**Kick-off: solar space station kit**

We are adding a solar-powered toy space station to our educational range. It has a ring-shaped hull, two wings and four landing legs, and it turns on a sunny table. Children from eight upwards build it. It is the lead build of a six-in-one set. Another build is an astronaut, so pieces must come apart again and serve twice where they can. We pack sets on our own line, where every extra kind of piece costs us a bin.

- **Volume and cost:** 100,000 sets a year, at no more than 6 euros factory cost a set, without cells and tooling.
- **Size:** it turns within a 260 mm circle and stays under 120 mm high however it is set. Mass is at most 125 g with cells.
- **Running:** the solar supply is rated 2 V and 0.11 W. We want at least 40 turns a minute in full sun and never more than 150 on any supply. A finger must be able to stop it without harm to either.
- **Shade:** it keeps turning for at least 30 s. On dull days the user charges it within 15 s from two AAA cells carried on board (IEC R03, 10.5 x 44.5 mm, not supplied).
- **Cell door:** no tool, but two actions at once.
- **Posing:** the solar panel sets by hand from level to at least 50 degrees and stays there. Wings and legs are posed by hand too.
- **Standing:** steady on a level table with or without cells. After a nudge it rights itself, in every pose.
- **Building:** no tools, no liquid glue, and no push above 30 N.
- **Fixed interface:** the other builds take their motion from an off-centre pin at each end of the drive. It stands 6.5 mm from the axis, is 4.2 mm in diameter with flats 3.7 mm apart, and is 6 mm long.
- **Standards:** EN 71-1 and EN IEC 62115. Indoor use.

**Design reasoning**

**What has to be moved, and by how little**

The station comes to about 104 g with cells, so it weighs 1 N. The supply gives 0.11 W, so friction decides the design and strength hardly matters. The rough loads come from children: a held hull, a forced leg, a knock on the table.

**The foot stands still and everything else turns**

The obvious layout puts the motor in a fixed base and turns the hull above it. The panel then feeds the motor through sliding contacts. Two contacts pressed at 0.3 N on a 5 mm radius drag by 2 x 0.3 x 0.2 x 5 = 0.6 mN m, and they add bought parts. I turn it round: panel, board, motor and cells all ride in the hull, and the output shaft stands still on a foot. No lead crosses the joint and none winds up.

The fixed interface asks for an off-centre pin at each end of the drive, so both ends of the shaft carry the same crank wheel. The foot is a dome pushed onto the lower pin, and it can serve as the astronaut's helmet. A separate central foot would stand better but costs another mould and another bin. The price is that the foot sits 6.5 mm off the spin axis. The rim of the dome's frame is therefore 23 mm in radius, which leaves 16.5 mm of support on the short side.

**From 12,000 turns a minute to about one a second**

A 6 mm coreless motor runs at 12,000 rpm on 1.2 V. A worm would reduce that in one step, but it wastes more torque and locks when a child turns the hull by hand. Spur gears can be driven backwards.

Three stages would need about 6.1 to one each: 49 teeth against 8, or wheels 24.5 mm across at module 0.5. Four stages of 28/8, 36/8, 36/10 and 40/10 give 226.8 to one, with no wheel above 20 mm pitch diameter. Without load the speed is 12,000 / 226.8 = 53 rpm.

At 60 % efficiency the output is 0.025 x 226.8 x 0.6 = 3.4 mN m. The station's weight rests on a narrow ring under the gearbox, with a mean radius of about 3.9 mm. At a friction of 0.3 that takes 1 x 0.3 x 3.9 = 1.2 mN m. I estimate the centre of mass some 5 mm off the axis, which adds about 0.4 at the two hubs. Even at a friction of 0.5 the sum is about 2.7, so ball bearings are not needed. The wheels' 6 mm hubs run in 6.2 mm moulded holes.

The output shaft is 2.5 mm hexagon steel, whose flats carry the torque. It bottoms in both wheels, which sets the end float at 0.6 mm. The gears are acetal and run on steel pins and shafts.

**Sun, shade and dull days**

The panel gives 55 mA at 2 V and the motor takes 40 mA, so there is current left to store. A small rechargeable cell would suffer from running flat, and without a switch it would run flat every evening. A 2 F supercapacitor doesn't mind. From 1.7 V down to about 0.6 V it runs the motor for 2 x 1.1 / 0.04 = 55 s. A blocking diode on the board keeps it from feeding the shaded panel.

For charging, the capacitor is unplugged from the board and pushed into a plug fed by the two AAA cells. A silicon diode keeps it under 2.8 V, and a resettable fuse guards against a short circuit.

**A hull sized by two cells**

The stock AAA holder measures 24.6 x 52 mm. Placed 27 mm ahead of the axis, its far corners reach a radius of 47 mm. A hull of 52.5 mm outer radius with 1.4 mm walls takes it.

A one-piece hollow ring can't be drawn from a mould or taken apart for other builds. The hull is therefore two side arcs and a front segment, each made of two shells, hung on the gearbox by flat tongues and pegs. Hooks 7 mm long and 1.1 mm thick hold the arcs and gearboxes shut. Pressed in by 0.45 mm, they are strained by 1.5 x 1.1 x 0.45 / 49 = 1.5 %.

The deck over the cells is the door. A tongue holds its nose and two latches hold its rear. Both must be pinched, at about 5 N each, while the deck is lifted. It swings up past the upper wheel with the solar module still on it.

**Joints that a child sets and that stay set**

Panel, wings, legs and leg hangers turn on split pins. Each prong is sprung in by 0.1 mm at a pad, and that friction holds the pose. Separate springs would add pieces.

The panel's pin is 5 mm and the others are 4 mm. The panel module, about 9 g with its centre some 22 mm from the hinge, weighs on it with 2 mN m. I estimate the friction at 7 mN m. Moulded stops end the tilt at 0 and 60 degrees.

The legs don't carry the station. Their lowered toes hang 3 mm above the table and catch it when it tips. Ribs limit each leg's swivel, which keeps it away from the dome.

**Moulds that open straight**

At 100,000 sets a year every plastic piece earns a steel mould. The housings are ABS, which is tough, takes a snap and looks good unpainted. Walls are mostly 1.2 to 1.4 mm with about one degree of draft.

Six euros leave little for complicated tools. Hooks hang in line with their walls with nothing above the barb, and windows let the mould form the lead clips. Only the wing eyes and the leg pins need slides. One wheel serves both ends, one compound gear serves two stages and one hanger serves four legs.

Most mouldings that the builder pushes together are a slip fit, gripped only by small crush ribs. A full interference fit would vary too much with the moulding. Ribs that grip 1.6 mm of a peg would take 5 to 20 N each, and four such pegs pushed in together up to 80 N. I let them grip half that length, which I estimate at 2.5 to 10 N a peg, and give them to only two pegs of any push. The other pegs just locate. A wheel takes 23 N, and so does the dome frame on its three ribs.

Round shafts are headed from wire and the hexagon is cut from drawn bar. Both are nickel-plated. Motor, panel, holder, plugs and capacitor are bought.

**Leads**

The panel's pair leaves the tray in a slack loop for the tilt. It runs through one clip on the gearbox wall and two under the floor to a keyed socket. The charger's pair passes a notch in the rear wall and two clips under the front segment. Its plug stands out on 16 mm of lead and can't reach the table.

**Building and service**

Motor, board and gears drop into the lower gearbox shells, and the upper shells shut them in. The lower wheel goes on, then the lower hull shells and the holder on its adhesive pad. The upper hull shells, upper wheel, cells and deck follow. Wings, hangers, legs, dome and solar module come last, and then the plugs. For new cells only the deck opens.

**Check against the brief**

- **Circle of 260 mm:** met. The level wings sweep 230 mm.
- **Height of 120 mm:** met, 102 mm with the panel fully up.
- **Mass of 125 g:** met on the estimate of 104 g, to be weighed.
- **Speed:** met by calculation, but the lower limit has little to spare and is to be tested. At 1.2 V, friction of 1.6 mN m against 9.5 at stall leaves 53 x (1 - 1.6 / 9.5) = 44 rpm. At a friction of 0.5 it needs a little more than 1.2 V, which the 2 V panel can give. At the 2.8 V limit it is at most 123 rpm.
- **Finger stop:** met for the finger by calculation. Stall torque is 9.5 mN m at 1.2 V and about 22 at 2.8 V, which is 0.4 N at the hull's edge. How warm the motor gets when it is held at 2.8 V is to be tested.
- **Shade, 30 s:** met by calculation, 55 s.
- **Charging in 15 s:** to be tested. I expect 2.2 V after 10 s.
- **Cell door:** met. Both latches are pinched while the deck is lifted.
- **Posing:** range met, 0 to 60 degrees. Holding friction is to be tested.
- **Standing and righting:** met by estimate. I set the nudge at a lean of 10 degrees. With cells in, the panel up, the legs in their worst setting and the capacitor on the charger's plug, I put the centre of mass 8 mm off the axis and 37 mm high. Without cells it is nearer the axis. That asks for 8 + 37 x tan 10° = 14.5 mm of support on the short side, or a rim of 21 mm radius. The 23 mm rim gives 16.5 mm, so the station tips only at 13 degrees and falls back without help from its legs. A 15 mm rim would tip there at under 1 degree, and fully raised legs wouldn't catch it in time. The wide part of the rim is 1.4 mm high and sweeps 29.5 mm from the axis. Whatever part of a leg comes within 4 mm of the table stays at least 35 mm out.
- **No tools or liquid glue:** met. The pads are self-adhesive, and the soldered parts are packed ready soldered.
- **Push of 30 N:** met by estimate for the shells, wheels and dome frame. The hardest of these is an upper gearbox shell, with two gripped pegs and two hooks of about 3 N: 2 x 10 + 2 x 3 = 26 N. The front segment's four pegs, two of them gripped, take up to 20 N. Push and hold are to be tested. The dome grips its crank pin on four ribs, longer than a peg's. That push must be worked out before the dome's mould is cut, and the ribs shortened if it passes 30 N. The fast gear's 0.03 mm interference presses on its round shaft with some 33 MPa, which takes 0.2 x 33 x π x 1.5 x 3 = 93 N. It and the two pinions must therefore be packed ready pressed, which the building order doesn't show yet.
- **Off-centre pins:** met at both ends. Each stands 6.5 mm from the axis and is 6 mm long, 4.2 mm in diameter and 3.7 mm across its flats, with a degree of draft beyond the first 3 mm.
- **Coming apart and serving twice:** met in part. The hooks open when their barbs are pressed in, and the dome serves again as the helmet. How well the crushed ribs still grip after several builds is to be tested.
- **EN 71-1 and EN IEC 62115:** missed for the capacitor, the rest to be tested. The capacitor plugs in from outside and is uncovered. It needs a cover that opens only by two actions at once, like the cell door, at the cost of another mould and bin. Still to be worked out are the cover's latches on the rear gearbox, clear of the panel's leads, and a way to charge beneath it, since on the charger's plug the capacitor is bare again.
- **Six euros:** not costed. Plain bearings, straight-opening moulds, shared pieces and the absence of switch, controller and sliding contacts serve it.

The model that follows still has the bare capacitor, which holds up its release for the child's sake. The pegs hold it up too, until mouldings pass the push test. The rear gearbox's moulds must wait for the cover's latches, and that of the front segment's lower shell, which guides the charger's leads, for the way to charge. The dome's mould must wait until the push onto its crank pin is worked out. The pegs' other moulds can be cut as drawn, and the ribs are raised afterwards if the pegs hold too weakly.

design.py (build123d, millimetres) builds the pieces and their assembly, and ends with product, the parts list, where each made piece names the folder of its shop programs. Its other words: bodies: what moves as one, the first standing still; joins: how the copies of a body hold; joints: a tree, each at 0 in the pose drawn; stops: copies that meet at the end of a range; couples: gears, screws, belts and cables; cables: drawn only; order: each copy with the way it comes from, and how far; show: about six seconds of the product at work; yearly: how many are made in a year; spec: the ratings, loads, sizes and flows of such a product; turn: leaves its place by turning; drives: what moves each axis. Part 1 of 3:

FILE: design.py
"""Solar space station: the spinning build of a snap-together six-in-one kit."""
import functools
import math

from build123d import *


# ---- Mouldings in general
WALL, THIN_WALL, RIB_T = 1.4, 1.2, 1
DRAFT = 1
CORE_DRAFT = 0.6  # bosses, ribs and slots
SEAM = 0.1  # gap between neighbouring shells
PLAY, SHAFT_PLAY, SLIP = 0.2, 0.15, 0.1  # running fit in a moulded hole: of a moulding, of a steel shaft; slip fit of a peg
TIGHT, SHAFT_TIGHT = 0.05, 0.03  # interference of a peg on its crush ribs, and of a gear on a round steel shaft
CRUSH_W, CRUSH_L, CRUSH_RAMP, PILOT = 0.4, 1.5, 0.5, 1.5  # what the builder pushes together is gripped by crush ribs only, 2.5 to 10 N a peg, on two pegs of any push
LEAD_IN, FINE_LEAD_IN, SEAT_L = 0.3, 0.2, 3
PEG_D, PEG_L, BOSS_D, STEM_D, SOCKET_FLOOR = 2.4, 3, 4.4, 3.2, 2  # pegs that close the shells
HOOK_W, HOOK_T, HOOK_CATCH, HOOK_LEAD, HOOK_BARB = 3.6, 1.1, 7, 1.6, 0.5  # hooks that keep the shells shut
STIRRUP_T, HOOK_ROOM = 1.2, 4.2  # each catches under a stirrup on the outside of the lower shell
PIN_D, PIN_PLAY, SPLIT, EYE_L = 4, 0.06, 1.2, 6.2  # split pins of wings, hangers and legs, and the length of their eyes
GRIP, GRIP_L = 0.1, 0.9  # the eye springs each prong in by so much, at a pad near its end
BARB, BARB_W, BARB_L, BARB_LAND = 0.25, 1.6, 1.2, 0.3  # on the way in a prong is strained by under 2 %
CLIP_L, CLIP_REACH, CLIP_PITCH = 2.4, 2.8, 6  # clips for a pair of leads
LINE_W, LINE_DEEP, LINE_FROM, DETAIL_R = 1, 0.4, 0.8, 0.8  # panel lines stop short of the equator

# ---- Ring. Its shells and the gearbox shells have their origin on the spin axis, at the equator.
EQUATOR = 35
RING_R, RING_INNER_R = 52.5, 36
RING_H, FRONT_H, RING_FLANK = 10.5, 9.4, 0.6  # half heights; the front segment's roof is lower
RING_LEAN, INNER_ROUND = (6, 1.5), 4.5  # the flank leans in more below the equator than above
FRONT_REAR_X, FRONT_HALF = 12.8, 40.5
SEAM_BEND_X, SEAM_END = 26.5, (38, 58)
SCOOP_FROM, SCOOP_TO, SCOOP_R, SCOOP_END_R = -83, -132, 50.3, 7
SCOOP_FLOOR, SCOOP_ROUND = -2.2, 1.8
PAD_FROM, PAD_TO, PAD_R, PAD_Z = -76, -98, (39.5, 46), (8.9, 12.4)
PAD_CORNER, PAD_EDGE, PAD_LEAN = 2, 1, 8
HATCH_FROM, HATCH_TO, HATCH_R = -106, -117, (47.4, 50.4)
ARC_SEAMS, ARC_SEAM_R, ARC_LINE_R, ARC_LINE_GAP = (-90, -128), 46.5, 48.4, 1.6
LAMP_FROM, LAMP_TO, LAMP_R, LAMP_Z = -65, -72, 48.9, 6.6
LATCH = [(9, -49), (12.5, -53.4), (18.5, -53.4), (28, -47), (24, -43), (12, -43)]
LATCH_H = (3.5, 4.2)  # below and above the equator
LATCH_WINDOW_AT, LATCH_WINDOW, LATCH_ANGLE = (24, -49.7), (7, 10, 2.6), 34
MARK_ANGLE, MARK, MARK_Z = -59.5, (3.4, 1.8), 3
MARK_BACKING = tuple(size + 2 * RIB_T for size in MARK)  # keeps the wall whole behind that notch
INNER_WINDOWS, INNER_WINDOW = (-83, -109), (9, 3)
ARC_HOOK_ANGLE = sum(INNER_WINDOWS) / 2
ARC_PEGS = [(44, -100), (44, -126)]  # radius and angle
FRONT_JOINT = (18.5, -44.2)  # peg of the front segment in each arc
TONGUE_W, TONGUE_T, JOINT_DEEP = 5.6, 1.5, 7
SLIT_HALF_ANGLE, SLIT_BLIND_ANGLE, SLIT_R, SLIT_H = 42, 36, 50.5, 2.8  # the slit's ends are open
SLIT_RIBS, SLIT_RIB_L = (-14, -7, 0, 7, 14), 2.6
NICHE_FROM, NICHE_TO, NICHE_R = 49.5, 54.5, 51
NICHE_BACKING = (48.1, 58.5)
PORTHOLES = [(-16, 4.6), (-8, 2.4)]  # angle and diameter
PORTHOLE_DIP, PORTHOLE_SINK = 30, 0.3
CHIN_SLOT_R, CHIN_SLOT_FROM, CHIN_SLOT_TO = (47.4, 49.6), -33, -22
FRONT_LINES, FRONT_LINE_R = (-22, -12.7, 12.7, 22), 48
FRONT_DENT_X, FRONT_DENT_Y = (37.5, 41.5), (17, 22)
FRONT_PEGS = [(44, -12), (44, 12), (30.5, -35), (30.5, 35)]
SHELF_X, SHELF_W, SHELF_T = 10.9, 9, 2.4  # a tongue of the lower front shell rests in the lower gearbox
OUTLET_Y, OUTLET_W, OUTLET_H = -31, 2.6, 1  # the notch that pinches the charger's leads
OUTLET_CLIPS_AT = (21.5, -11.3)  # the two clips that carry them under the floor
SPARE_SOCKET_AT, SPARE_SOCKET_H = (38.4, -13.4), 1.8

# ---- Deck, the door of the charger
DECK_Z = 8  # its top, above the equator
DECK_NOSE_X, DECK_SHOULDER, DECK_WING_X = 36.7, (30.3, 24.2), 23.4
DECK_LEDGE, DECK_GROOVE_Y = 1, 12.2
LEDGE_Z = DECK_Z - WALL - THIN_WALL
CATCH_X, CATCH_Y, CATCH_SLOT, CATCH_SLIT_L = (21.2, 25.2), (27.4, 33.8), (1.4, 3.8), 3.4
DECK_TONGUE, NOSE_REST_Y = (1.4, 8), (5.4, 14)  # a tongue under the roof, between two rests
DECK_STOP_Y, DECK_STOP_L = 10, 4  # two ribs behind which the rear ledge keeps the tongue in
DECK_LATCH_X, DECK_LATCH_Y, DECK_TAB_W, DECK_BARB = (6.7, 12.5), 24.5, 4.5, 0.7  # two latches behind the rear wall, 5 N each
KEEPER_X, KEEPER = 8.5, (3, 1.6)  # the lugs that they catch under
DECK_CATCH = DECK_Z - WALL + KEEPER[1] + SEAM
DECK_SCALLOP_D, DECK_SWING = 29.4, 35  # it swings up about its nose, and past the upper wheel
POST_AT, POST_D, POST_BORE, POST_H, POST_SLIT_H = (18.2, 0), 4.4, 2.2, 6.5, 3
SOCKET_X, SOCKET_Y, SOCKET_H, SOCKET_WINDOW = (15.4, 23.4), (12.9, 18.3), 7, (3, 2.6, 2.8)
SOCKET_RIBS = (17.8, 21)

# ---- Charger: a stock holder for two AAA cells (IEC R03, 10.5 x 44.5), with a diode and a fuse on its solder lugs
CELL_D, CELL_L, CELL_CAP, CELL_ROUND, CELL_PITCH = 10.3, 44.3, (3.7, 1.2), 0.45, 11
CASE_W, CASE_L, CASE_H, CASE_WALL, CASE_FLOOR = 24.6, 52, 12.4, 1.3, 1
CASE_X, FINGER_DEEP, DIVIDER = 27, 4, (1, 36, 2.2)
SPRING_D, SPRING_WIRE = 4, 0.4
STRIP, CONTACT_D, EYELET_D = 0.5, 5, 2
TAG_W, TAG_RISE, TAG_L, TAG_HOLE_Y, TAG_HOLE_D = 3, 3.5, 5, 3.6, 0.9
CRADLE_Y, CRADLE_H = 18, 2.5
FUSE_D, FUSE_T, FUSE_WIRE, FUSE_PITCH, FUSE_LEAD_L, FUSE_OFFSET = 7.9, 3.1, 0.5, 5.1, 7, 1.1  # radial PTC
DIODE_D, DIODE_L, DIODE_WIRE, DIODE_LEAD_L = 2.7, 5.2, 0.8, 2.4  # DO-41, its leads cropped
SPONGE, SPONGE_ROUND = (14, 8, 2), 0.5
BAY_L = CASE_L - 2 * CASE_WALL
CELL_END_Y = BAY_L / 2 - STRIP
EYELET_HEAD_D = SPRING_D - 2 * SPRING_WIRE  # holds a spring's first turn, or meets a cell's cap
SPRING_L = 2 * CELL_END_Y - STRIP - CELL_L
CASE_Z = -RING_H + WALL + SPONGE[2]
CELL_Z = CASE_FLOOR + CELL_D / 2
TAG_Y, SOLDER_Z = -CASE_L / 2 - TAG_HOLE_Y, CELL_Z + TAG_RISE + 2 * STRIP  # where a part's lead ends, above a lug

# ---- Gear train, 28/8 x 36/8 x 36/10 x 40/10 = 226.8 to 1
MODULE, PRESSURE_ANGLE, SHIFT, BACKLASH = 0.5, 20, 0.4, 0.13
DEDENDUM, PINION_ADDENDUM = 1.3, 0.85  # in modules
MESH_IN = 0.03  # centres stand closer by this, since the load pushes the gears apart in their play
PINION_Z, FAST_Z, YELLOW_Z, YELLOW_PINION_Z, OUTPUT_Z = 8, 28, 36, 10, 40
RATIO = FAST_Z / PINION_Z * YELLOW_Z / PINION_Z * YELLOW_Z / YELLOW_PINION_Z * OUTPUT_Z / YELLOW_PINION_Z
YELLOW_2_WAY, YELLOW_1_WAY, FAST_WAY, MOTOR_WAY = 207, 110, 180, 233  # direction of each shaft from the one before
GEAR_FACE, OUTPUT_FACE, PINION_FACE, END_FLOAT, OUTPUT_FLOAT = 1.6, 2.2, 4.4, 0.4, 0.6
YELLOW_1_LEVEL, YELLOW_2_LEVEL, OUTPUT_LEVEL, BLUE_LEVEL, FAST_LEVEL = -4, -0.6, 2.4, -5.6, 5.2
FAST_HUB_D, FAST_HUB_L, OUTPUT_HUB_D, OUTPUT_SEAT_L = 4, 3.6, 5.4, 6
SLEEVE_Z, SLEEVE_BORE = (-12.6, 9.8), 3  # the output gear's hub reaches to both wheels, which keep it in mesh
GEAR_PIN_D, GEAR_PIN_L, GEAR_PIN_LEVEL, GEAR_BOSS_D = 1.8, 22, -9.7, (3.8, 4.2)
FAST_SHAFT_D, FAST_SHAFT_L, FAST_SHAFT_LEVEL = 1.5, 26, -12
HEX_AF, HEX_PLAY, HEX_MOUTH_D = 2.5, 0.05, 3.3  # its flats carry the torque
SHAFT_CHAMFER = 0.2

# ---- Motor (coreless, size 0612), board and plugs
MOTOR_D, MOTOR_L, MOTOR_SHAFT_D, MOTOR_SHAFT_L, MOTOR_END_CAP = 6, 12, 1, 4.8, 2
MOTOR_LEVEL, MOTOR_SEAT_H, MOTOR_LEDGE, MOTOR_TIGHT = -8.6, 6, 0.8, 0.09
PANEL_VOLTS, PANEL_MA, MOTOR_MA = 2, 55, 40
MOTOR_RPM, MOTOR_TORQUE, MOTOR_STALL, GEAR_EFFICIENCY = 12000, 0.025e-3, 0.07e-3, 0.6
LEAD_D, MOTOR_LEAD_D, LEADS_APART = 1.1, 0.6, 0.65
PLUS, MINUS = -1, 1  # the side of each pole along x of every keyed socket, with its keyway at +y
PANEL_CLIP_X, PANEL_CLIPS_AT = -9, (-28.6, 19.2)  # the panel's leads are clipped to the lower box's wall and under the upper box
LEAD_WAY, LEAD_SLOT = 105, (4, 2.2)  # where the motor's leads leave its cradle
MOTOR_PADS = [(-5.2, 5.2), (-1.6, 5.2)]
BOARD = (19, 15, 1.2)
BOARD_X, BOARD_Y = -36.6, 13  # its parts side, and its middle
BOARD_POST, BOARD_GRIP = (3.4, 2.8), 2.5
PH_PITCH, PH_END, PH_DEPTH, PH_H, PH_WALL, PH_FLOOR = 2, 1.95, 4.5, 6, 0.8, 1.8  # JST PH headers
PH_KEY, PH_KEY_Z, PLUG_OUT, PLUG_FLANGE, PLUG_BAY = (1.2, 1), 3.2, 2.6, 0.8, (1.3, 1.6, 2)
PANEL_SOCKET_Y, BATTERY_SOCKET_Y = -4.6, 3.6
MICRO_CELL_D, MICRO_CELL_L, MICRO_CELL_ROUND, MICRO_NECK_L = 8, 16, 0.8, 4  # a 2 F supercapacitor in its sleeve

# ---- Gearbox shells. A third number rounds a corner of an outline.
BOX_H = (13, 14.5)  # below and above the equator
BOX_ROUND, WAIST_X, WAIST_GAP = 3, -21.5, 0.4
LOWER_FRONT_X, LOWER_HALF = 12.3, 16.8
UPPER_REAR_X, UPPER_NEAR_Y, UPPER_FAR_Y = -43, -15.5, 26
LOWER_PLAN = [(LOWER_FRONT_X, -LOWER_HALF, 10), (LOWER_FRONT_X, LOWER_HALF, 10), (-34, LOWER_HALF, 4), (-34, 5, 4), (-16.5, -LOWER_HALF, 9)]
UPPER_PLAN = [(UPPER_REAR_X, UPPER_NEAR_Y, 3.6), (-25.6, UPPER_NEAR_Y, 4), (-14, -2, 4), (-14, UPPER_FAR_Y, 4), (UPPER_REAR_X, UPPER_FAR_Y, 3.6)]
LOWER_PEGS = [(7.5, -12), (7.5, 12)]
LOWER_HOOKS = [((-1.4, way * LOWER_HALF), way * 90) for way in (1, -1)]  # place and outward direction
UPPER_HOOKS = [((UPPER_REAR_X, -1), 180), ((WAIST_X - WAIST_GAP / 2, 21), 0)]
UPPER_PEGS = [(-36.4, -12.9), (-28, 23.4)]
WAIST_PEGS, WAIST_PEG_D, WAIST_ROOT = [(-24.4, -4.2), (-24.4, 11.4)], 3.2, 2.4
WAIST_LAND_Y, WAIST_LAND = -8.6, (3, 2.4)  # blunts the slanted wall where the waist cuts it
REAR_JOINTS = {"left": (-36.8, -19.1), "right": (-33, 29.6)}
JOURNAL_D, JOURNAL_L, THRUST_D, THRUST_H = 6, 3, 8.6, 0.5
BELLY_SLIT_X, BELLY_SLIT, BELLY_SLIT_Z = -6.4, (1.5, 6.8), 4
BELLY_RIB_X, BELLY_RIBS, BELLY_RIB = 11.9, (-1.2, 1.6), (1.5, 1.2)
UPPER_SEAM_X, CHEST_X, CHEST_OUT, CHEST_H = -33, (-30.6, -25.6), 2.4, 9
BLOCK_X, BLOCK_Y, BLOCK_H, BLOCK_CORNER = (-38.6, -26.8), (-10.4, 13.5), 4.4, 1.8
BLOCK_RIBS, BLOCK_RIB_Y, BLOCK_RIB_W, BLOCK_RIB_H = (-35.6, -32.2), (4.4, 12.1), 2, 1
BLOCK_NICKS = (6.8, 9.8)
BLOCK_PEGS = [(-34, -6), (-34, 8.8)]
MAST_AT, MAST_W, MAST_H, MAST_FOOT = (-35, 0), 3.1, 8.6, (5.2, 6, 0.8)

# ---- Crank wheels and dome
WHEEL_D, WHEEL_T, WHEEL_RIM = 28, 3, 1.6
WHEEL_FLUTES, FLUTE_R, FLUTE_DEEP = 36, 0.6, 0.35
HEX_FLOOR, VENT_D = 1, 1.4  # the shaft bottoms in both wheels, which sets the end float
WHEEL_TIGHT = 0.09  # a wheel's crush ribs grip drawn hexagon bar of h11
HEX_L = sum(BOX_H) + OUTPUT_FLOAT + 2 * (THRUST_H + WHEEL_T - HEX_FLOOR)
CRANK_THROW, CRANK_D, CRANK_L, CRANK_FLATS, CRANK_BORE = 6.5, 4.2, 6, 3.7, 1.6
UPPER_CRANK_ANGLE, LOWER_CRANK_ANGLE = -90, 30
DOME_R, DOME_TOP_R, DOME_LEAN, DOME_ROUND = 13.8, 4, 5, 11.2
DOME_H = EQUATOR - BOX_H[0] - THRUST_H - WHEEL_T
FLANGE_D, FLANGE_H, FLANGE_TIGHT = 28, 1.6, 0.09  # the dome's seat in its frame
RIM_D, RIM_H, RIM_ROUND = 30, 2.6, 0.4
BRIM_D = 46  # the low, wide part of the rim; the station falls back onto it from a lean of 10 degrees in every pose
EAR_ANGLE, EAR_R, EAR_H, EAR_TAPER, EAR_OUT, EAR_LEAN = -68, 5, 9, 0.4, 0.3, 5
BAND_W, BAND_T, BAND_END_R = 2.2, 1, 8

# ---- Solar module. The tray's origin is on the tilt axis.
HINGE_X, HINGE_Z, TILT, TILT_MOST = 22.8, 63.2, 10, 60
EYE_D, EYE_Y, EYE_RECESS_D = 8.2, (13.2, 19.9), 6.4
TILT_PIN_D, TILT_SPLIT = 5, 1.5
ENTRY_ANGLE, ENTRY_L = 160, 2.1  # the pin's tip is laid into a notch in the eye's far end, and then pushed home
TRAY_EAR_D, TRAY_EAR_X, TRAY_EAR_Y = 6.4, -8, 23.6
TRAY_REAR_X, TRAY_NOSE_X, TRAY_HALF, TRAY_Z = -39.7, 0.6, 22.4, (-2, 2.2)
TRAY_BOWS, TRAY_CORNER, TRAY_LEAN = (2, 4.6), 4, 2
NOTCH_X, NOTCH_Y = -4.6, 7.4
CHIN_R, CHIN_ANGLE, DOG_X, DOG_L = 6.2, -65, (-5.8, -2.6), 2.4  # end stop: a chin under the tray's ear meets a dog on the bracket
BALL_AT, BALL_D, BALL_NECK = (-42.4, -18), 4.4, (2.8, 6.4)
TRAY_LUGS, TRAY_LUG_OUT, TRAY_LUG_Z, TRAY_FOOT_Z = [(-31, -28.6), (-21.5, -11.5)], 2.2, (-1.8, 1.1), -3.6
PANEL, PANEL_X, PANEL_BEVEL = (26.4, 35, 3), -22.6, (1.7, 55)
PANEL_Z, BEZEL_Z = 1.4, 2.5  # the panel's underside, the bezel's top
SPONGE_Y = 8
BEZEL_PEGS, BEZEL_PEG_D, BEZEL_PEG_L, BEZEL_PILOT = [(-28, -19.5), (-28, 19.5), (-14, -19.5), (-14, 19.5)], 2, 1.8, 0.5  # the rear two are gripped
BEZEL_SLOTS, BEZEL_SLOT = [(-7.6, -12), (-7.6, 10)], (1, 3.2)
BEZEL_LINE_Y, BEZEL_LINE_DEEP = 3.6, 0.25
BEZEL_HOOK_W, BEZEL_HOOK_T, BEZEL_HOOK_BARB, BEZEL_SKIRT = 2.8, 1, 0.45, 1.6  # a hook under each slot catches on a skirt under the tray
BEZEL_CATCH = TRAY_Z[0] - BEZEL_SKIRT - SEAM - BEZEL_Z + THIN_WALL
LEAD_HOLE_AT, LEAD_HOLE, LEAD_SLIT_Y, LEAD_SLIT, LEAD_SLIT_PITCH = (-22, 18), (6.6, 5.2), 14.4, (1, 2.2), 4  # the plug (JST PHR-2, 5.8 x 4.5) passes the hole, and the slits grip its leads
BRACKET_Y = sum(SOCKET_Y) / 2
BRACKET_T, TENON_L, TENON_LEAD, BRACKET_SOLE = 3, 6, 0.4, 1.6
TENON_ARM_T = 1.1  # its hook catches under the deck
BRACKET_POSTS = [(-3.6, -0.8), (0.6, 2.2)]
BRACKET_FOOT = EQUATOR + DECK_Z + SOCKET_H - HINGE_Z
BRACKET_STAY = [(-7.4, BRACKET_FOOT + 1), (-10.6, -6.6), (-6.6, TRAY_Z[0]), (-3, TRAY_Z[0]), (-3, -4), (-5.8, -4), (-8.4, -6.8), (-5.4, BRACKET_FOOT + 1)]

# ---- Wings
WING_Y, WING_Z, WING_RISE, WING_MOST = 44, 22.3, 10, 33
WING_W, WING_T, WING_FROM, WING_TO = 15.6, 2, 5, 70.5
WING_LUG_X, WING_LUG_W, WING_LUG_ROUND = (3.4, 3.4 + EYE_L), 6.4, 0.6
KNUCKLE_D, KNUCKLE_X, NECK_L, HEEL_Y = 4.2, -3, 2.4, (0.6, 3.2)  # the wing's root
WING_CAP, WING_CAP_OUT = 5, 0.5
WING_FIELDS, WING_FRAME, WING_BAR = (8, 68.1), 1.1, 2.4  # two sunk fields with a bar between them
WING_NUB, WING_NUB_PITCH, WING_NUBS = (2.2, 1.2), 14.5, 3

# ---- Legs and their hangers
LEG_X, LEG_Y, LEG_Z = 28.8, 36.5, 20.8  # pivot, at the leg's inner face
LEG_MOST = 57  # a leg rises until it meets the ring
LEG_SPLAY, SWIVEL = 28, (-20, 75)  # a hanger swivels between two ribs on its lug, which keep the leg clear of the dome
LEG_T, POD_T, POD_CHAMFER, LEG_BOSS_R = 4.4, 8.4, 1, 2.9
# The toes clear the table by 3, so that a tipped station falls back onto its dome.
LEG = [(-2.6, -0.6), (-6.6, -4.6), (-9, -6.6), (0.4, -13.6), (4.4, -11.6), (10.4, -11.4), (24.2, -18.1, THIN_WALL), (30.6, -11.8, THIN_WALL), (10.4, -1), (7.2, -5), (2.6, -1.8), (2.6, 0)]
POD = [(-17.6, -7.2), (-11.4, -3), (3, -12.4), (1.6, -14.6), (-12, -14.8)]
LEG_WINDOWS = [((11.2, -5.2), (3, 3.4)), ((24.4, -13.2), (2.2, 3.6))]  # middle and size
POD_TABS, POD_TAB_L = [((-7, -11), (1.1, 4), 0), ((1.7, -13.1), (1.1, 2), -32)], 2.4  # middle, size and angle
LEG_SLANT, LEG_RIB_AT, POD_RIB_AT, LEG_RIB_L, LEG_SHOULDER_X = -30, (14, -7.4), (-7, -11), 14, 5
LEG_REST_X, LEG_REST_T, LEG_REST_L = (-6.2, -2.6), 2.4, 3.8  # end stop under the hanger
HANGER_T, HANGER_EYE_D, HANGER_PIN_X, HANGER_ARM = 4, 6.2, -7.2, (-4.9, -1.4)
LUG_D, LUG_ROOM_D, SWIVEL_STOP = 7, 5, (0.8, 5.6)  # the lug in which a hanger swivels, and the reach of its ribs
HANGER = [(0, 0), (1.6, -2.1), (-1, HANGER_ARM[0]), (-12.4, HANGER_ARM[0]), (-16.4, -0.6), (-16.4, 2.6), (-11, 2.6), (-11, HANGER_ARM[1]), (-3.4, HANGER_ARM[1])]
HANGER_Y = LEG_Y - SEAM - EYE_L / 2
PIN_L = EYE_L + 2 * SEAM
SWIVEL_X, LUG_Z = LEG_X + HANGER_PIN_X, LEG_Z + HANGER_ARM[1] + SEAM - EQUATOR

# ---- The charger's loose plug. Its mouth takes the micro battery's JST PHR-3.
OUTLET_PLUG, OUTLET_PLUG_AT = (7.6, 7.9, 4.6), (41.3, OUTLET_CLIPS_AT[1], 14)
OUTLET_GRIP, OUTLET_RIB = (1, 9.1, 3), (0.8, 0.5)


# ======== Outlines and features that several pieces share
def polar(radius, angle, about=(0, 0)):
    return (about[0] + radius * math.cos(math.radians(angle)), about[1] + radius * math.sin(math.radians(angle)))


YELLOW_2_AT = polar(MODULE * (OUTPUT_Z + YELLOW_PINION_Z) / 2 - MESH_IN, YELLOW_2_WAY)
YELLOW_1_AT = polar(MODULE * (YELLOW_Z + YELLOW_PINION_Z) / 2 - MESH_IN, YELLOW_1_WAY, YELLOW_2_AT)
FAST_AT = polar(MODULE * (YELLOW_Z + PINION_Z) / 2 - MESH_IN, FAST_WAY, YELLOW_1_AT)
MOTOR_AT = polar(MODULE * (FAST_Z + PINION_Z) / 2 - MESH_IN, MOTOR_WAY, FAST_AT)
ARC_HOOKS = [(polar(RING_INNER_R, ARC_HOOK_ANGLE), ARC_HOOK_ANGLE + 180)]
DECK_HOOKS = [((sum(DECK_LATCH_X) / 2, way * DECK_LATCH_Y), way * 90) for way in (1, -1)]
UP, DOWN = 1, -1


def outline(points):
    """A polygon; a third number rounds that corner."""
    with BuildSketch() as sketch:
        Polygon(*[p[:2] for p in points], align=None)
        for x, y, radius in (p for p in points if len(p) == 3):
            fillet(sketch.vertices().sort_by_distance((x, y, 0))[0], radius)
    return sketch.sketch


def field(xs, ys, radius=0):
    """A rectangle between two values of x and two of y."""
    return outline([(xs[i], ys[j], radius)[:3 if radius else 2] for i, j in ((0, 0), (1, 0), (1, 1), (0, 1))])


def patch(at, size, angle=0):
    """A rectangle about a point."""
    with BuildSketch() as sketch:
        with Locations(at):
            Rectangle(*size, rotation=angle)
    return sketch.sketch


def disc(at, diameter):
    with BuildSketch() as sketch:
        with Locations(at):
            Circle(diameter / 2)
    return sketch.sketch


def sector(radii, start, end, radius=0):
    """A piece of an annulus round the origin."""
    with BuildSketch() as sketch:
        with BuildLine():
            for r in radii:
                ThreePointArc(polar(r, start), polar(r, (start + end) / 2), polar(r, end))
            for angle in (start, end):
                Line(*[polar(r, angle) for r in radii])
        make_face()
        if radius:
            fillet(sketch.vertices(), radius)
    return sketch.sketch


def inset(shape, by):
    with BuildSketch() as sketch:
        add(shape)
        offset(amount=-by, kind=Kind.INTERSECTION)
    return sketch.sketch


def drafted(shape, z0, z1, angle=DRAFT, edge=0):
    """The outline at z0, drawn to z1 and narrowing by the draft angle; edge rounds the far end."""
    way = 1 if z1 > z0 else -1
    with BuildPart() as prism:
        extrude(Pos(0, 0, z0) * shape, amount=abs(z1 - z0), dir=(0, 0, way))
        if angle:
            draft([f for f in prism.faces() if abs(f.normal_at().Z) < 0.5], Plane((0, 0, z0), z_dir=(0, 0, way)), angle)
        if edge:
            fillet(prism.edges().group_by(Axis.Z)[-1 if way > 0 else 0], edge)
    return prism.part


def straight(shape, z0, z1):
    return drafted(shape, z0, z1, 0)


def turned(profile, at=(0, 0)):
    """A body of revolution about an upright axis, from (radius, z) corners."""
    with BuildPart() as body:
        revolve(Plane.XZ * outline(profile), Axis.Z)
    return Pos(*at) * body.part


def peg(at, diameter, z0, z1, lead=LEAD_IN):
    """A peg from z0 to its chamfered tip at z1."""
    r, back = diameter / 2, math.copysign(lead, z1 - z0)
    return turned([(0, z0), (r, z0), (r, z1 - back), (r - lead, z1), (0, z1)], at)


def bore(at, diameter, z0, z1, lead=LEAD_IN, seat=SEAT_L):
    """A hole from its chamfered mouth at z0 to z1. A deep one is straight only over its seat, at the far end, and has draft elsewhere."""
    r, way = diameter / 2, math.copysign(1, z1 - z0)
    rest = max(abs(z1 - z0) - seat, 0)
    taper = rest * math.tan(math.radians(CORE_DRAFT))
    if rest < 0.5:
        wall = [(r + lead, z0), (r, z0 + way * lead), (r, z1)]
    else:
        wall = [(r + taper + lead, z0), (r + taper, z0 + way * lead), (r, z1 - way * seat), (r, z1)]
    return turned([(0, z0), *wall, (0, z1)], at)


def across(shape, y0, y1):
    """An outline in x and z, drawn along y."""
    with BuildPart() as prism:
        extrude(Plane.XZ.offset(-y0) * shape, amount=y1 - y0, dir=(0, 1, 0))
    return prism.part


def crush_ribs(at, diameter, z0, z1, angles=(90, 210, 330), tight=TIGHT):
    """Ribs in a slip fit, which grip a peg or shaft of this size: from their ramps at z0 to z1."""
    land, back = (diameter - tight) / 2, diameter / 2 + SLIP
    with BuildSketch() as bars:
        for angle in angles:
            add(patch(polar(land, angle, at), (RIB_T, CRUSH_W), angle))
    with BuildPart() as ribs:
        add(turned([(back, z0), (land, z0 + math.copysign(CRUSH_RAMP, z1 - z0)), (land, z1), (back, z1)], at))
        add(straight(bars.sketch, z0, z1), mode=Mode.INTERSECT)
    return ribs.part


def peg_socket(at, diameter, z0, z1, pilot=PILOT, grip=True):
    """The hole for a peg, from its mouth at z0: the peg slips in, and three ribs grip its end, or none if it only locates. A long boss is cored on to z1."""
    way, deep = math.copysign(1, z1 - z0), abs(z1 - z0) > PEG_L + LEAD_IN
    seat = z0 + way * PEG_L if deep else z1
    with BuildPart() as hole:
        add(bore(at, diameter + SLIP, z0, seat, FINE_LEAD_IN))
        if grip:
            add(crush_ribs(at, diameter, z0 + way * pilot, seat), mode=Mode.SUBTRACT)
        if deep:
            add(drafted(disc(at, diameter - SLIP), seat, z1, CORE_DRAFT))
    return hole.part


def split_pin(root, catch, eye=PIN_D, split=SPLIT, turn=0, at=(0, 0)):
    """A pin for an eye of this diameter. Its shank is the journal; each prong has a friction pad before catch and a barb beyond it.
    The prongs are drawn as moulded, and unturned they stand at +x and -x."""
    r, way = eye / 2, math.copysign(1, catch - root)
    shank, pad, land, tip = r - PIN_PLAY / 2, catch - way * GRIP_L, catch + way * BARB_LAND, catch + way * BARB_L
    foot = split / 2 - abs(tip - root) * math.tan(math.radians(CORE_DRAFT))
    with BuildPart() as pin:
        add(turned([(0, pad - way * GRIP_L), (shank - SEAM, pad - way * GRIP_L), (r + GRIP, pad), (r + GRIP, catch), (r + BARB, catch), (r + BARB, land), (r - LEAD_IN, tip), (0, tip)]))
        add(straight(patch((0, 0), (2 * eye, BARB_W)), root, tip), mode=Mode.INTERSECT)
        add(turned([(0, root), (shank, root), (shank, land), (r - LEAD_IN, tip), (0, tip)]))
        add(across(outline([(-split / 2, tip), (-foot, root, LEAD_IN), (foot, root, LEAD_IN), (split / 2, tip)]), -eye, eye), mode=Mode.SUBTRACT)
    return Location((*at, 0), (0, 0, turn)) * pin.part


def hook_place(at, outward):
    """Origin on a wall's outer face, at the root of a hook; x points out."""
    return Location((*at, 0), (0, 0, outward))


def hook_lane(width, depth):
    """What a hook lies in, with its draft."""
    return drafted(field((-2 * HOOK_T, 2 * HOOK_T), (-width / 2, width / 2)), 0, -depth, CORE_DRAFT)


def hook(width=HOOK_W, catch=HOOK_CATCH, reach=HOOK_BARB):
    """It hangs in line with the wall. Its barb points out, clear of all above it, so that the mould draws straight."""
    lean, tip = catch * math.tan(math.radians(CORE_DRAFT)), catch + HOOK_LEAD
    barb = lean + reach
    with BuildPart() as arm:
        add(across(outline([(-HOOK_T, 0), (0, 0), (lean, -catch), (barb, -catch), (barb, -catch - BARB_LAND), (0, -tip), (SEAM - HOOK_T, -tip)]), -width, width))
        add(hook_lane(width, tip), mode=Mode.INTERSECT)
    return arm.part


def stirrups(hooks):
    """A lower shell bulges round each hook, down to its barb."""
    half = HOOK_W / 2 + PLAY + STIRRUP_T
    for place in hooks:
        add(hook_place(*place) * drafted(field((-WALL, PLAY + STIRRUP_T), (-half, half)), 0, SEAM - HOOK_CATCH, CORE_DRAFT))


def latch_with(hooks, side):
    """Hooks on an upper shell; in a lower one the notches behind its stirrups. A barb is pressed in to open it."""
    half = HOOK_W / 2 + PLAY
    for place in hooks:
        if side == UP:
            add(hook_place(*place) * hook())
        else:
            add(hook_place(*place) * drafted(field((-HOOK_ROOM, PLAY), (-half, half)), 0, -HOOK_CATCH - HOOK_LEAD - PLAY, CORE_DRAFT), mode=Mode.SUBTRACT)


def lead_clip():
    """A finger over a pair of leads that run along x. Origin on the face that carries it; z points out of that face."""
    half, top = CLIP_REACH / 2, LEAD_D + RIB_T
    finger = [(-half - THIN_WALL, -LINE_DEEP), (-half, -LINE_DEEP), (-half, LEAD_D), (half - LEAD_IN, LEAD_D), (half, LEAD_D - PLAY), (half + LEAD_IN, LEAD_D), (half + LEAD_IN, top), (-half - THIN_WALL, top)]
    with BuildPart() as clip:
        extrude(Plane.YZ * outline(finger), amount=CLIP_L / 2, both=True)
    return clip.part


def clip_window():
    """The opening in a floor through which the mould forms a clip's finger."""
    return straight(field((-CLIP_L / 2, CLIP_L / 2), (-CLIP_REACH / 2, CLIP_REACH / 2 + LEAD_IN)), -2 * WALL, LEAD_D)


def clip_places(at, z):
    """Two clips under a floor, in a row along x; they open to opposite sides."""
    return [Plane((at[0] + way * CLIP_PITCH / 2, at[1], z), x_dir=(way, 0, 0), z_dir=(0, 0, -1)).location for way in (1, -1)]


def clip_under(at, z):
    for place in clip_places(at, z):
        add(place * clip_window(), mode=Mode.SUBTRACT)
        add(place * lead_clip())


def boss(at, diameter, tip, root):
    """A round boss of that diameter at its tip, which widens toward its root."""
    return drafted(disc(at, diameter), tip, root, -CORE_DRAFT)


def closing_boss(at, side, root):
    """Lower shells carry the stems of the pegs; upper shells, whose faces show, carry the cored bosses of their sockets."""
    return boss(at, BOSS_D if side == UP else STEM_D, 0, root)


def close_with(places, side, height, gripped=2):
    """Only the first pegs are gripped, so that one push closes the shells."""
    for at in places:
        if side == UP:
            add(peg_socket(at, PEG_D, 0, height - SOCKET_FLOOR, grip=at in places[:gripped]), mode=Mode.SUBTRACT)
        else:
            add(peg(at, PEG_D, 0, PEG_L))


def tongue(at, root_y):
    """A flat tongue at the equator, from a lower shell's wall to a peg that goes down into an arc. The arc's upper shell shuts it in."""
    way = math.copysign(1, at[1] - root_y)
    with BuildPart() as part:
        add(straight(field((at[0] - TONGUE_W / 2, at[0] + TONGUE_W / 2), (root_y - way * RIB_T, at[1])), 0, -TONGUE_T))
        add(straight(disc(at, TONGUE_W), 0, -TONGUE_T))
        add(peg(at, PEG_D, -TONGUE_T, -TONGUE_T - PEG_L))
    return part.part


# ======== Ring
@functools.cache
def ring_body(height, side, under=0.0, hollow_middle=True):
    """Half of the ring's round section, all round; under: so far beneath its surface."""
    lean, top = math.tan(math.radians(RING_LEAN[side == UP])), height - under
    outer = [(RING_R - under, 0), (RING_R - under - lean * top, side * top, height - RING_FLANK - under)]
    inner = [(RING_INNER_R + under + lean * top, side * top, INNER_ROUND - under), (RING_INNER_R + under, 0)]
    return turned(outer + (inner if hollow_middle else [(0, side * top), (0, 0)]))


def panel_line(shape, height, side, hollow_middle=True):
    """The cutter that sinks a line of this outline into the ring's surface."""
    with BuildPart() as cutter:
        add(drafted(shape, side * LINE_FROM, side * (height + 1), -CORE_DRAFT))
        add(ring_body(height, side, LINE_DEEP, hollow_middle), mode=Mode.SUBTRACT)
    return cutter.part


def scoop_plan(grow=0.0):
    """The long hollow in an arc's flank, seen from above."""
    middle = SCOOP_R + SCOOP_END_R
    with BuildSketch() as slot:
        with BuildLine(mode=Mode.PRIVATE) as path:
            ThreePointArc(polar(middle, SCOOP_FROM), polar(middle, (SCOOP_FROM + SCOOP_TO) / 2), polar(middle, SCOOP_TO))
        SlotArc(path.wire(), 2 * (SCOOP_END_R + grow))
    return slot.sketch


def arc_plan(end_y):
    return outline([(SEAM_END[0] - SEAM, -SEAM_END[1]), (SEAM_BEND_X - SEAM, -FRONT_HALF - SEAM), (FRONT_REAR_X - SEAM, -FRONT_HALF - SEAM),
                    (FRONT_REAR_X - SEAM, end_y), (-RING_R - 5, end_y), (-RING_R - 5, -SEAM_END[1])])


def arc_sizes(hand):
    """End of the arc, its rear joint and its wing lug, all as on the left side."""
    x, y = REAR_JOINTS[hand]
    if hand == "left":
        return UPPER_NEAR_Y - SEAM, (x, y), WING_LUG_X
    return -UPPER_FAR_Y - SEAM, (x, -y), tuple(-v for v in WING_LUG_X)


def leg_lug(at):
    """The lug of a hanger, with a rib for each end of its swivel; the hanger's tail meets them."""
    tail, sense, face = 180 * (at[0] > 0), math.copysign(1, at[0] * at[1]), HANGER_T / 2 + SEAM / 2
    add(drafted(disc(at, LUG_D), 0, LUG_Z, CORE_DRAFT))
    for angle, way in zip(SWIVEL, (-sense, sense)):
        add(Location((*at, 0), (0, 0, tail + sense * angle)) * drafted(field(SWIVEL_STOP, (way * face, way * (face + WALL))), LUG_Z, 0, -CORE_DRAFT))
    add(bore(at, PIN_D, LUG_Z, LUG_Z + EYE_L, seat=GRIP_L + LEAD_IN), mode=Mode.SUBTRACT)


def barb_room(at):
    """Cored from inside the shell, down to the end of a lug's seat."""
    return boss(at, LUG_ROOM_D, LUG_Z + EYE_L, 0)


@functools.cache
def arc_skin(hand, side):
    """An arc shell before it is hollowed, on the left side."""
    end_y, _, lug_x = arc_sizes(hand)
    with BuildPart() as skin:
        add(ring_body(RING_H, side))
        add(drafted(arc_plan(end_y), 0, side * (RING_H + 1)), mode=Mode.INTERSECT)
        for angle in ARC_SEAMS[:2 if side == UP else 1]:
            add(panel_line(patch(polar(RING_R, angle), (2 * (RING_R - ARC_SEAM_R), LINE_W), angle), RING_H, side), mode=Mode.SUBTRACT)
        add(drafted(outline(LATCH), 0, side * LATCH_H[side == UP], 2 * DRAFT))
        add(drafted(patch(polar(RING_R, MARK_ANGLE), MARK, MARK_ANGLE), side * RING_H, side * MARK_Z), mode=Mode.SUBTRACT)
        if side == UP:
            add(drafted(scoop_plan(), 0, RING_H, -DRAFT), mode=Mode.SUBTRACT)
            add(panel_line(sector(HATCH_R, HATCH_FROM, HATCH_TO, DETAIL_R), RING_H, UP), mode=Mode.SUBTRACT)
            add(panel_line(sector((ARC_LINE_R, ARC_LINE_R + LINE_W), ARC_SEAMS[0] - ARC_LINE_GAP, HATCH_FROM + ARC_LINE_GAP), RING_H, UP), mode=Mode.SUBTRACT)
            add(drafted(sector((LAMP_R, RING_R + 1), LAMP_FROM, LAMP_TO, DETAIL_R), RING_H, LAMP_Z), mode=Mode.SUBTRACT)
            add(drafted(sector(PAD_R, PAD_FROM, PAD_TO, PAD_CORNER), *PAD_Z, PAD_LEAN, PAD_EDGE))
        else:
            stirrups(ARC_HOOKS)
            leg_lug((-SWIVEL_X, -HANGER_Y))
            add(drafted(field(lug_x, (-WING_Y - WING_LUG_W / 2, -WING_Y + WING_LUG_W / 2)), WALL + PLAY - RING_H, WING_Z - EQUATOR - WING_LUG_W / 2, CORE_DRAFT, WING_LUG_ROUND))
    return skin.part


def wing_eye(hand):
    """The hole for the wing's pin, on the left side."""
    inner, outer = arc_sizes(hand)[2]
    return Plane.YZ * bore((-WING_Y, WING_Z - EQUATOR), PIN_D, inner, outer + math.copysign(LEAD_IN, outer))


def arc_shell(hand, side):
    end_y, rear_joint, _ = arc_sizes(hand)
    pegs = [polar(*place) for place in ARC_PEGS]
    with BuildPart() as room:
        add(ring_body(RING_H, side, WALL))
        add(drafted(inset(arc_plan(end_y), WALL), 0, side * RING_H), mode=Mode.INTERSECT)
        add(drafted(scoop_plan(THIN_WALL), 0, side * RING_H, -DRAFT), mode=Mode.SUBTRACT)
        add(drafted(patch(polar(RING_R, MARK_ANGLE), MARK_BACKING, MARK_ANGLE), side * RING_H, 0), mode=Mode.SUBTRACT)
        add(straight(inset(outline(LATCH), WALL), 0, side * (LATCH_H[side == UP] - WALL)))
        if side == UP:
            add(drafted(inset(sector(PAD_R, PAD_FROM, PAD_TO), WALL + PLAY), PAD_Z[0] - WALL, PAD_Z[1] - WALL, PAD_LEAN))
        else:
            for at in (FRONT_JOINT, rear_joint):
                add(boss(at, TONGUE_W, -TONGUE_T, -RING_H), mode=Mode.SUBTRACT)
        for at in pegs:
            add(closing_boss(at, side, side * RING_H), mode=Mode.SUBTRACT)
    with BuildPart() as shell:
        add(arc_skin(hand, side))
        add(room.part, mode=Mode.SUBTRACT)
        close_with(pegs, side, RING_H)
        latch_with(ARC_HOOKS, side)
        for angle in INNER_WINDOWS:
            add(straight(patch(polar(RING_INNER_R + WALL / 2, angle), (3 * WALL, INNER_WINDOW[0]), angle), 0, side * INNER_WINDOW[1]), mode=Mode.SUBTRACT)
        if side == UP:
            add(straight(patch(LATCH_WINDOW_AT, LATCH_WINDOW[:2], LATCH_ANGLE), 0, LATCH_WINDOW[2]), mode=Mode.SUBTRACT)
        else:
            for at, wall_y in ((FRONT_JOINT, -FRONT_HALF), (rear_joint, end_y + 1)):
                add(straight(field((at[0] - TONGUE_W / 2 - SEAM, at[0] + TONGUE_W / 2 + SEAM), (wall_y, at[1])), 0, -TONGUE_T), mode=Mode.SUBTRACT)
                add(straight(disc(at, TONGUE_W + 2 * SEAM), 0, -TONGUE_T), mode=Mode.SUBTRACT)
                add(peg_socket(at, PEG_D, -TONGUE_T, -JOINT_DEEP), mode=Mode.SUBTRACT)
            add(drafted(scoop_plan(), 0, SCOOP_FLOOR, DRAFT, SCOOP_ROUND), mode=Mode.SUBTRACT)
            add(wing_eye(hand), mode=Mode.SUBTRACT)
            add(barb_room((-SWIVEL_X, -HANGER_Y)), mode=Mode.SUBTRACT)
        if hand == "right":
            mirror(about=Plane.XZ, mode=Mode.REPLACE)
    return shell.part


def make_left_arc_top():
    return arc_shell("left", UP)


def make_left_arc_bottom():
    return arc_shell("left", DOWN)


def make_right_arc_top():
    return arc_shell("right", UP)


def make_right_arc_bottom():
    return arc_shell("right", DOWN)


def front_plan():
    half = [(FRONT_REAR_X, FRONT_HALF), (SEAM_BEND_X, FRONT_HALF), SEAM_END, (RING_R + 5, SEAM_END[1])]
    return outline([(x, -y) for x, y in half] + half[::-1])


def deck_plan(grow=0.0):
    """The deck's outline, with the notches for the two catches."""
    x, y = DECK_SHOULDER
    half = [(x, y), (DECK_WING_X, y), (DECK_WING_X, CATCH_Y[0]), (CATCH_X[0], CATCH_Y[0]), (CATCH_X[0], CATCH_Y[1]),
            (DECK_WING_X, CATCH_Y[1]), (DECK_WING_X, FRONT_HALF), (FRONT_REAR_X, FRONT_HALF)]
    with BuildSketch() as plan:
        with BuildLine():
            Polyline(*half, *[(u, -v) for u, v in half[::-1]])
            ThreePointArc((x, -y), (DECK_NOSE_X, 0), (x, y))
        make_face()
        if grow:
            offset(amount=grow, kind=Kind.INTERSECTION)
    return plan.sketch


@functools.cache
def front_skin(side):
    """A shell of the front segment before it is hollowed."""
    height = FRONT_H if side == UP else RING_H
    with BuildPart() as skin:
        add(ring_body(height, side, hollow_middle=False))
        add(drafted(front_plan(), 0, side * (height + 1)), mode=Mode.INTERSECT)
        for way in (1, -1):
            add(drafted(sector((NICHE_R, RING_R + 2), way * NICHE_FROM, way * NICHE_TO), side * height, 0), mode=Mode.SUBTRACT)
        if side == UP:
            for y in FRONT_LINES:
                reach = math.sqrt(FRONT_LINE_R ** 2 - y ** 2) + LINE_W / 2
                add(panel_line(field((DECK_SHOULDER[0], reach), (y - LINE_W / 2, y + LINE_W / 2)), height, UP, False), mode=Mode.SUBTRACT)
            add(panel_line(sector((FRONT_LINE_R, FRONT_LINE_R + LINE_W), -NICHE_FROM, NICHE_FROM), height, UP, False), mode=Mode.SUBTRACT)
            add(straight(deck_plan(SEAM), DECK_Z - WALL, height), mode=Mode.SUBTRACT)
            for way in (1, -1):
                add(straight(patch((sum(CATCH_X) / 2, way * sum(CATCH_Y) / 2), CATCH_SLOT), DECK_Z - WALL, height), mode=Mode.SUBTRACT)
                add(panel_line(field(FRONT_DENT_X, [way * y for y in FRONT_DENT_Y]), height, UP, False), mode=Mode.SUBTRACT)
        else:
            for way in (1, -1):
                leg_lug((SWIVEL_X, way * HANGER_Y))
            add(drafted(disc(SPARE_SOCKET_AT, BOSS_D), RIB_T - RING_H, -RING_H - SPARE_SOCKET_H))
            add(bore(SPARE_SOCKET_AT, PEG_D, -RING_H - SPARE_SOCKET_H, -RING_H, FINE_LEAD_IN), mode=Mode.SUBTRACT)
            add(panel_line(sector(CHIN_SLOT_R, CHIN_SLOT_FROM, CHIN_SLOT_TO, DETAIL_R), height, DOWN, False), mode=Mode.SUBTRACT)
            round_r = RING_H - RING_FLANK
            for angle, size in PORTHOLES:
                ball_r = 1.3 * size
                out, z = polar(round_r + math.sqrt(ball_r ** 2 - size ** 2 / 4) - PORTHOLE_SINK, -PORTHOLE_DIP, (RING_R - round_r, round_r - RING_H))
                with Locations((*polar(out, angle), z)):
                    Sphere(ball_r, mode=Mode.SUBTRACT)
    return skin.part


def niche_backing(way, side):
    """Keeps the wall whole behind a niche."""
    return drafted(sector((NICHE_R - THIN_WALL, RING_R + 2), *[way * angle for angle in NICHE_BACKING]), side * RING_H, 0)

def make_front_top():
    """The deck lies on its ledge. The rear cell lifts straight out of the hatch; the front one then rolls back and follows it."""
    hatch_x, hatch_y = (FRONT_REAR_X + WALL + DECK_LEDGE, RING_R), DECK_SHOULDER[1] + SEAM
    with BuildSketch() as ledge:  # over the cells only two rests are left of it
        add(deck_plan(WALL))
        for ys in ((-hatch_y, -NOSE_REST_Y[1]), (-NOSE_REST_Y[0], NOSE_REST_Y[0]), (NOSE_REST_Y[1], hatch_y)):
            add(field(hatch_x, ys), mode=Mode.SUBTRACT)
    with BuildSketch() as hatch:
        add(deck_plan(-DECK_LEDGE))
        add(field(hatch_x, (-CASE_L / 2, CASE_L / 2)), mode=Mode.INTERSECT)
    with BuildPart() as room:
        add(ring_body(FRONT_H, UP, WALL, False))
        add(drafted(inset(front_plan(), WALL), 0, FRONT_H), mode=Mode.INTERSECT)
        add(straight(ledge.sketch, LEDGE_Z, FRONT_H), mode=Mode.SUBTRACT)
        for way in (1, -1):
            add(straight(field((CATCH_X[0], CATCH_X[1] + LINE_DEEP), [way * y for y in CATCH_Y]), LEDGE_Z, FRONT_H), mode=Mode.SUBTRACT)
            add(niche_backing(way, UP), mode=Mode.SUBTRACT)
        for at in FRONT_PEGS:
            add(closing_boss(at, UP, FRONT_H), mode=Mode.SUBTRACT)
    with BuildPart() as shell:
        add(front_skin(UP))
        add(room.part, mode=Mode.SUBTRACT)
        add(straight(hatch.sketch, LEDGE_Z, DECK_Z), mode=Mode.SUBTRACT)
        close_with(FRONT_PEGS, UP, FRONT_H)
    return shell.part


def make_front_bottom():
    with BuildPart() as room:
        add(ring_body(RING_H, DOWN, WALL, False))
        add(drafted(inset(front_plan(), WALL), 0, -RING_H), mode=Mode.INTERSECT)
        add(drafted(sector((SLIT_R - THIN_WALL, RING_R + 2), -SLIT_BLIND_ANGLE, SLIT_BLIND_ANGLE), -RING_H, 0), mode=Mode.SUBTRACT)
        for way in (1, -1):
            add(niche_backing(way, DOWN), mode=Mode.SUBTRACT)
            with BuildPart(mode=Mode.SUBTRACT):  # a cradle under each end of the battery case
                add(drafted(patch((CASE_X, way * CRADLE_Y), (CASE_W + 2 * WALL + RIB_T, RIB_T)), CASE_Z + CRADLE_H, -RING_H, -CORE_DRAFT))
                add(straight(patch((CASE_X, 0), (CASE_W + 2 * SEAM, BAY_L)), CASE_Z, 0), mode=Mode.SUBTRACT)
        for at in FRONT_PEGS:
            add(closing_boss(at, DOWN, -RING_H), mode=Mode.SUBTRACT)
    with BuildPart() as slit:
        add(straight(sector((SLIT_R, RING_R + 1), -SLIT_HALF_ANGLE, SLIT_HALF_ANGLE), 0, -SLIT_H))
        for angle in SLIT_RIBS:
            add(straight(patch(polar(SLIT_R, angle), (SLIT_RIB_L, RIB_T), angle), 0, -SLIT_H), mode=Mode.SUBTRACT)
    with BuildPart() as shell:
        add(front_skin(DOWN))
        add(room.part, mode=Mode.SUBTRACT)
        add(slit.part, mode=Mode.SUBTRACT)
        add(drafted(patch((FRONT_REAR_X + WALL / 2, OUTLET_Y), (2 * WALL, OUTLET_W)), 0, -OUTLET_H, CORE_DRAFT), mode=Mode.SUBTRACT)
        add(straight(field((SHELF_X, FRONT_REAR_X + RIB_T), (-SHELF_W / 2, SHELF_W / 2), LEAD_IN), 0, -SHELF_T))
        clip_under(OUTLET_CLIPS_AT, -RING_H)
        close_with(FRONT_PEGS, DOWN, RING_H)
        for way in (1, -1):
            add(straight(field((KEEPER_X, FRONT_REAR_X + RIB_T), (way * (DECK_LATCH_Y + SEAM), way * (DECK_LATCH_Y + KEEPER[0]))), 0, -KEEPER[1]))
            add(tongue((FRONT_JOINT[0], way * FRONT_JOINT[1]), -way * FRONT_HALF))
            add(barb_room((SWIVEL_X, way * HANGER_Y)), mode=Mode.SUBTRACT)
    return shell.part


def make_deck():
    """Origin under the deck's plate, on the spin axis. To change the cells its two latches are pinched together and lifted, and the tongue is drawn out."""
    stop_x = FRONT_REAR_X + WALL + DECK_LEDGE + PLAY
    with BuildSketch() as plate:
        add(deck_plan())
        Circle(DECK_SCALLOP_D / 2, mode=Mode.SUBTRACT)
        for way in (1, -1):
            add(field((DECK_LATCH_X[0], stop_x), (way * (DECK_LATCH_Y - DECK_TAB_W), way * DECK_LATCH_Y)))
            for y in (CATCH_Y[0], CATCH_Y[1] - LINE_W):
                add(field((CATCH_X[0] - CATCH_SLIT_L, CATCH_X[0]), (way * y, way * (y + LINE_W))), mode=Mode.SUBTRACT)
    with BuildPart() as deck:
        extrude(plate.sketch, amount=WALL)
        add(straight(patch((DECK_NOSE_X, 0), (2 * DECK_TONGUE[0], DECK_TONGUE[1])), 0, WALL - SEAM))
        for way in (1, -1):
            add(straight(field((0, RING_R), (way * DECK_GROOVE_Y - LINE_W / 2, way * DECK_GROOVE_Y + LINE_W / 2)), WALL - LINE_DEEP, WALL), mode=Mode.SUBTRACT)
            add(straight(patch((stop_x + RIB_T / 2, way * DECK_STOP_Y), (RIB_T, DECK_STOP_L)), 0, -RIB_T))
        for place in DECK_HOOKS:
            add(hook_place(*place) * hook(DECK_LATCH_X[1] - DECK_LATCH_X[0], DECK_CATCH, DECK_BARB))
        add(drafted(disc(POST_AT, POST_D), WALL, WALL + POST_H))
        add(bore(POST_AT, POST_BORE, WALL + POST_H, WALL, FINE_LEAD_IN), mode=Mode.SUBTRACT)
        add(straight(patch(POST_AT, (2 * POST_D, LINE_W)), WALL + POST_H, WALL + POST_H - POST_SLIT_H), mode=Mode.SUBTRACT)
        add(drafted(field(SOCKET_X, SOCKET_Y), WALL, WALL + SOCKET_H, CORE_DRAFT))
        add(straight(bracket_seat(), WALL + SOCKET_H, WALL + SOCKET_H - SEAT_L), mode=Mode.SUBTRACT)
        for x in SOCKET_RIBS:
            add(crush_ribs((x, BRACKET_Y), BRACKET_T, WALL + SOCKET_H - PILOT, WALL + SOCKET_H - SEAT_L, (90, 270)))
        add(socket_core(), mode=Mode.SUBTRACT)
    return deck.part


def socket_core():
    """The socket is cored out from below, up to the seat that grips the bracket."""
    deep, wide, high = SOCKET_WINDOW
    with BuildPart() as core:
        add(drafted(inset(bracket_seat(), -SEAM / 2), 0, WALL + SOCKET_H - SEAT_L, CORE_DRAFT))
        add(drafted(patch((SOCKET_X[1] + SEAM - deep / 2, BRACKET_Y), (deep, wide)), 0, WALL + high, CORE_DRAFT))  # window in its front
    return core.part


def bracket_seat():
    return patch((sum(SOCKET_X) / 2, BRACKET_Y), (SOCKET_X[1] - SOCKET_X[0] - 2 * THIN_WALL + SLIP / 2, BRACKET_T + SLIP))


# ======== Charger
def make_battery_case():
    with BuildPart() as case:
        add(straight(patch((0, 0), (CASE_W, CASE_L)), 0, CASE_H))
        add(straight(patch((0, 0), (CASE_W - 2 * CASE_WALL, BAY_L)), CASE_H, CASE_FLOOR), mode=Mode.SUBTRACT)
        add(straight(patch((0, 0), (CASE_W, BAY_L / 2)), CASE_H, CASE_H - FINGER_DEEP), mode=Mode.SUBTRACT)  # finger room
        add(straight(patch((0, 0), DIVIDER[:2]), CASE_FLOOR, CASE_FLOOR + DIVIDER[2]))
        for way in (1, -1):
            add(across(disc((way * CELL_PITCH / 2, CELL_Z), EYELET_D), -CASE_L, CASE_L), mode=Mode.SUBTRACT)
    return case.part


def make_end_contact():
    """An eyelet through the case's end wall, with its solder lug. Origin on the wall's outer face."""
    with BuildPart() as contact:
        add(across(disc((0, 0), EYELET_D), 0, CASE_WALL))
        add(across(disc((0, 0), CONTACT_D), CASE_WALL, CASE_WALL + STRIP))
        add(across(disc((0, 0), EYELET_HEAD_D), CASE_WALL, CASE_WALL + 2 * STRIP))
        add(across(field((-TAG_W / 2, TAG_W / 2), (-TAG_W / 2, TAG_RISE)), -STRIP, 0))
        add(straight(field((-TAG_W / 2, TAG_W / 2), (-TAG_L, 0)), TAG_RISE - STRIP, TAG_RISE))
        add(straight(disc((0, -TAG_HOLE_Y), TAG_HOLE_D), 0, TAG_RISE), mode=Mode.SUBTRACT)
    return contact.part


def make_cell_link():
    """The strap, riveted to the far wall, that puts the cells in series. Origin on the wall's inner face."""
    with BuildPart() as link:
        with BuildSketch(Plane.XZ):
            SlotCenterToCenter(CELL_PITCH, CONTACT_D)
        extrude(amount=STRIP)
        for way in (1, -1):
            add(across(disc((way * CELL_PITCH / 2, 0), EYELET_D), 0, CASE_WALL))
            add(across(disc((way * CELL_PITCH / 2, 0), EYELET_HEAD_D), -2 * STRIP, 0))
    return link.part


def make_diode():
    """Origin at the end of the anode's lead; it hangs from there."""
    with BuildPart() as diode:
        add(straight(disc((0, 0), DIODE_WIRE), 0, -DIODE_L - 2 * DIODE_LEAD_L))
        add(straight(disc((0, 0), DIODE_D), -DIODE_LEAD_L, -DIODE_LEAD_L - DIODE_L))
    return diode.part


def make_fuse():
    """Origin in the plane of its leads, which point up."""
    with BuildPart() as fuse:
        with Locations((0, -FUSE_OFFSET, 0)):
            Cylinder(FUSE_D / 2, FUSE_T, rotation=(90, 0, 0))
        fillet(fuse.edges().filter_by(GeomType.CIRCLE), FUSE_WIRE)
        with GridLocations(FUSE_PITCH, 0, 2, 1):
            Cylinder(FUSE_WIRE / 2, FUSE_LEAD_L, align=(Align.CENTER, Align.CENTER, Align.MIN))
    return fuse.part


def make_cell_spring():
    with BuildPart() as spring:
        with BuildSketch():
            Circle(SPRING_D / 2)
            Circle(SPRING_D / 2 - SPRING_WIRE, mode=Mode.SUBTRACT)
        extrude(amount=SPRING_L)
    return spring.part
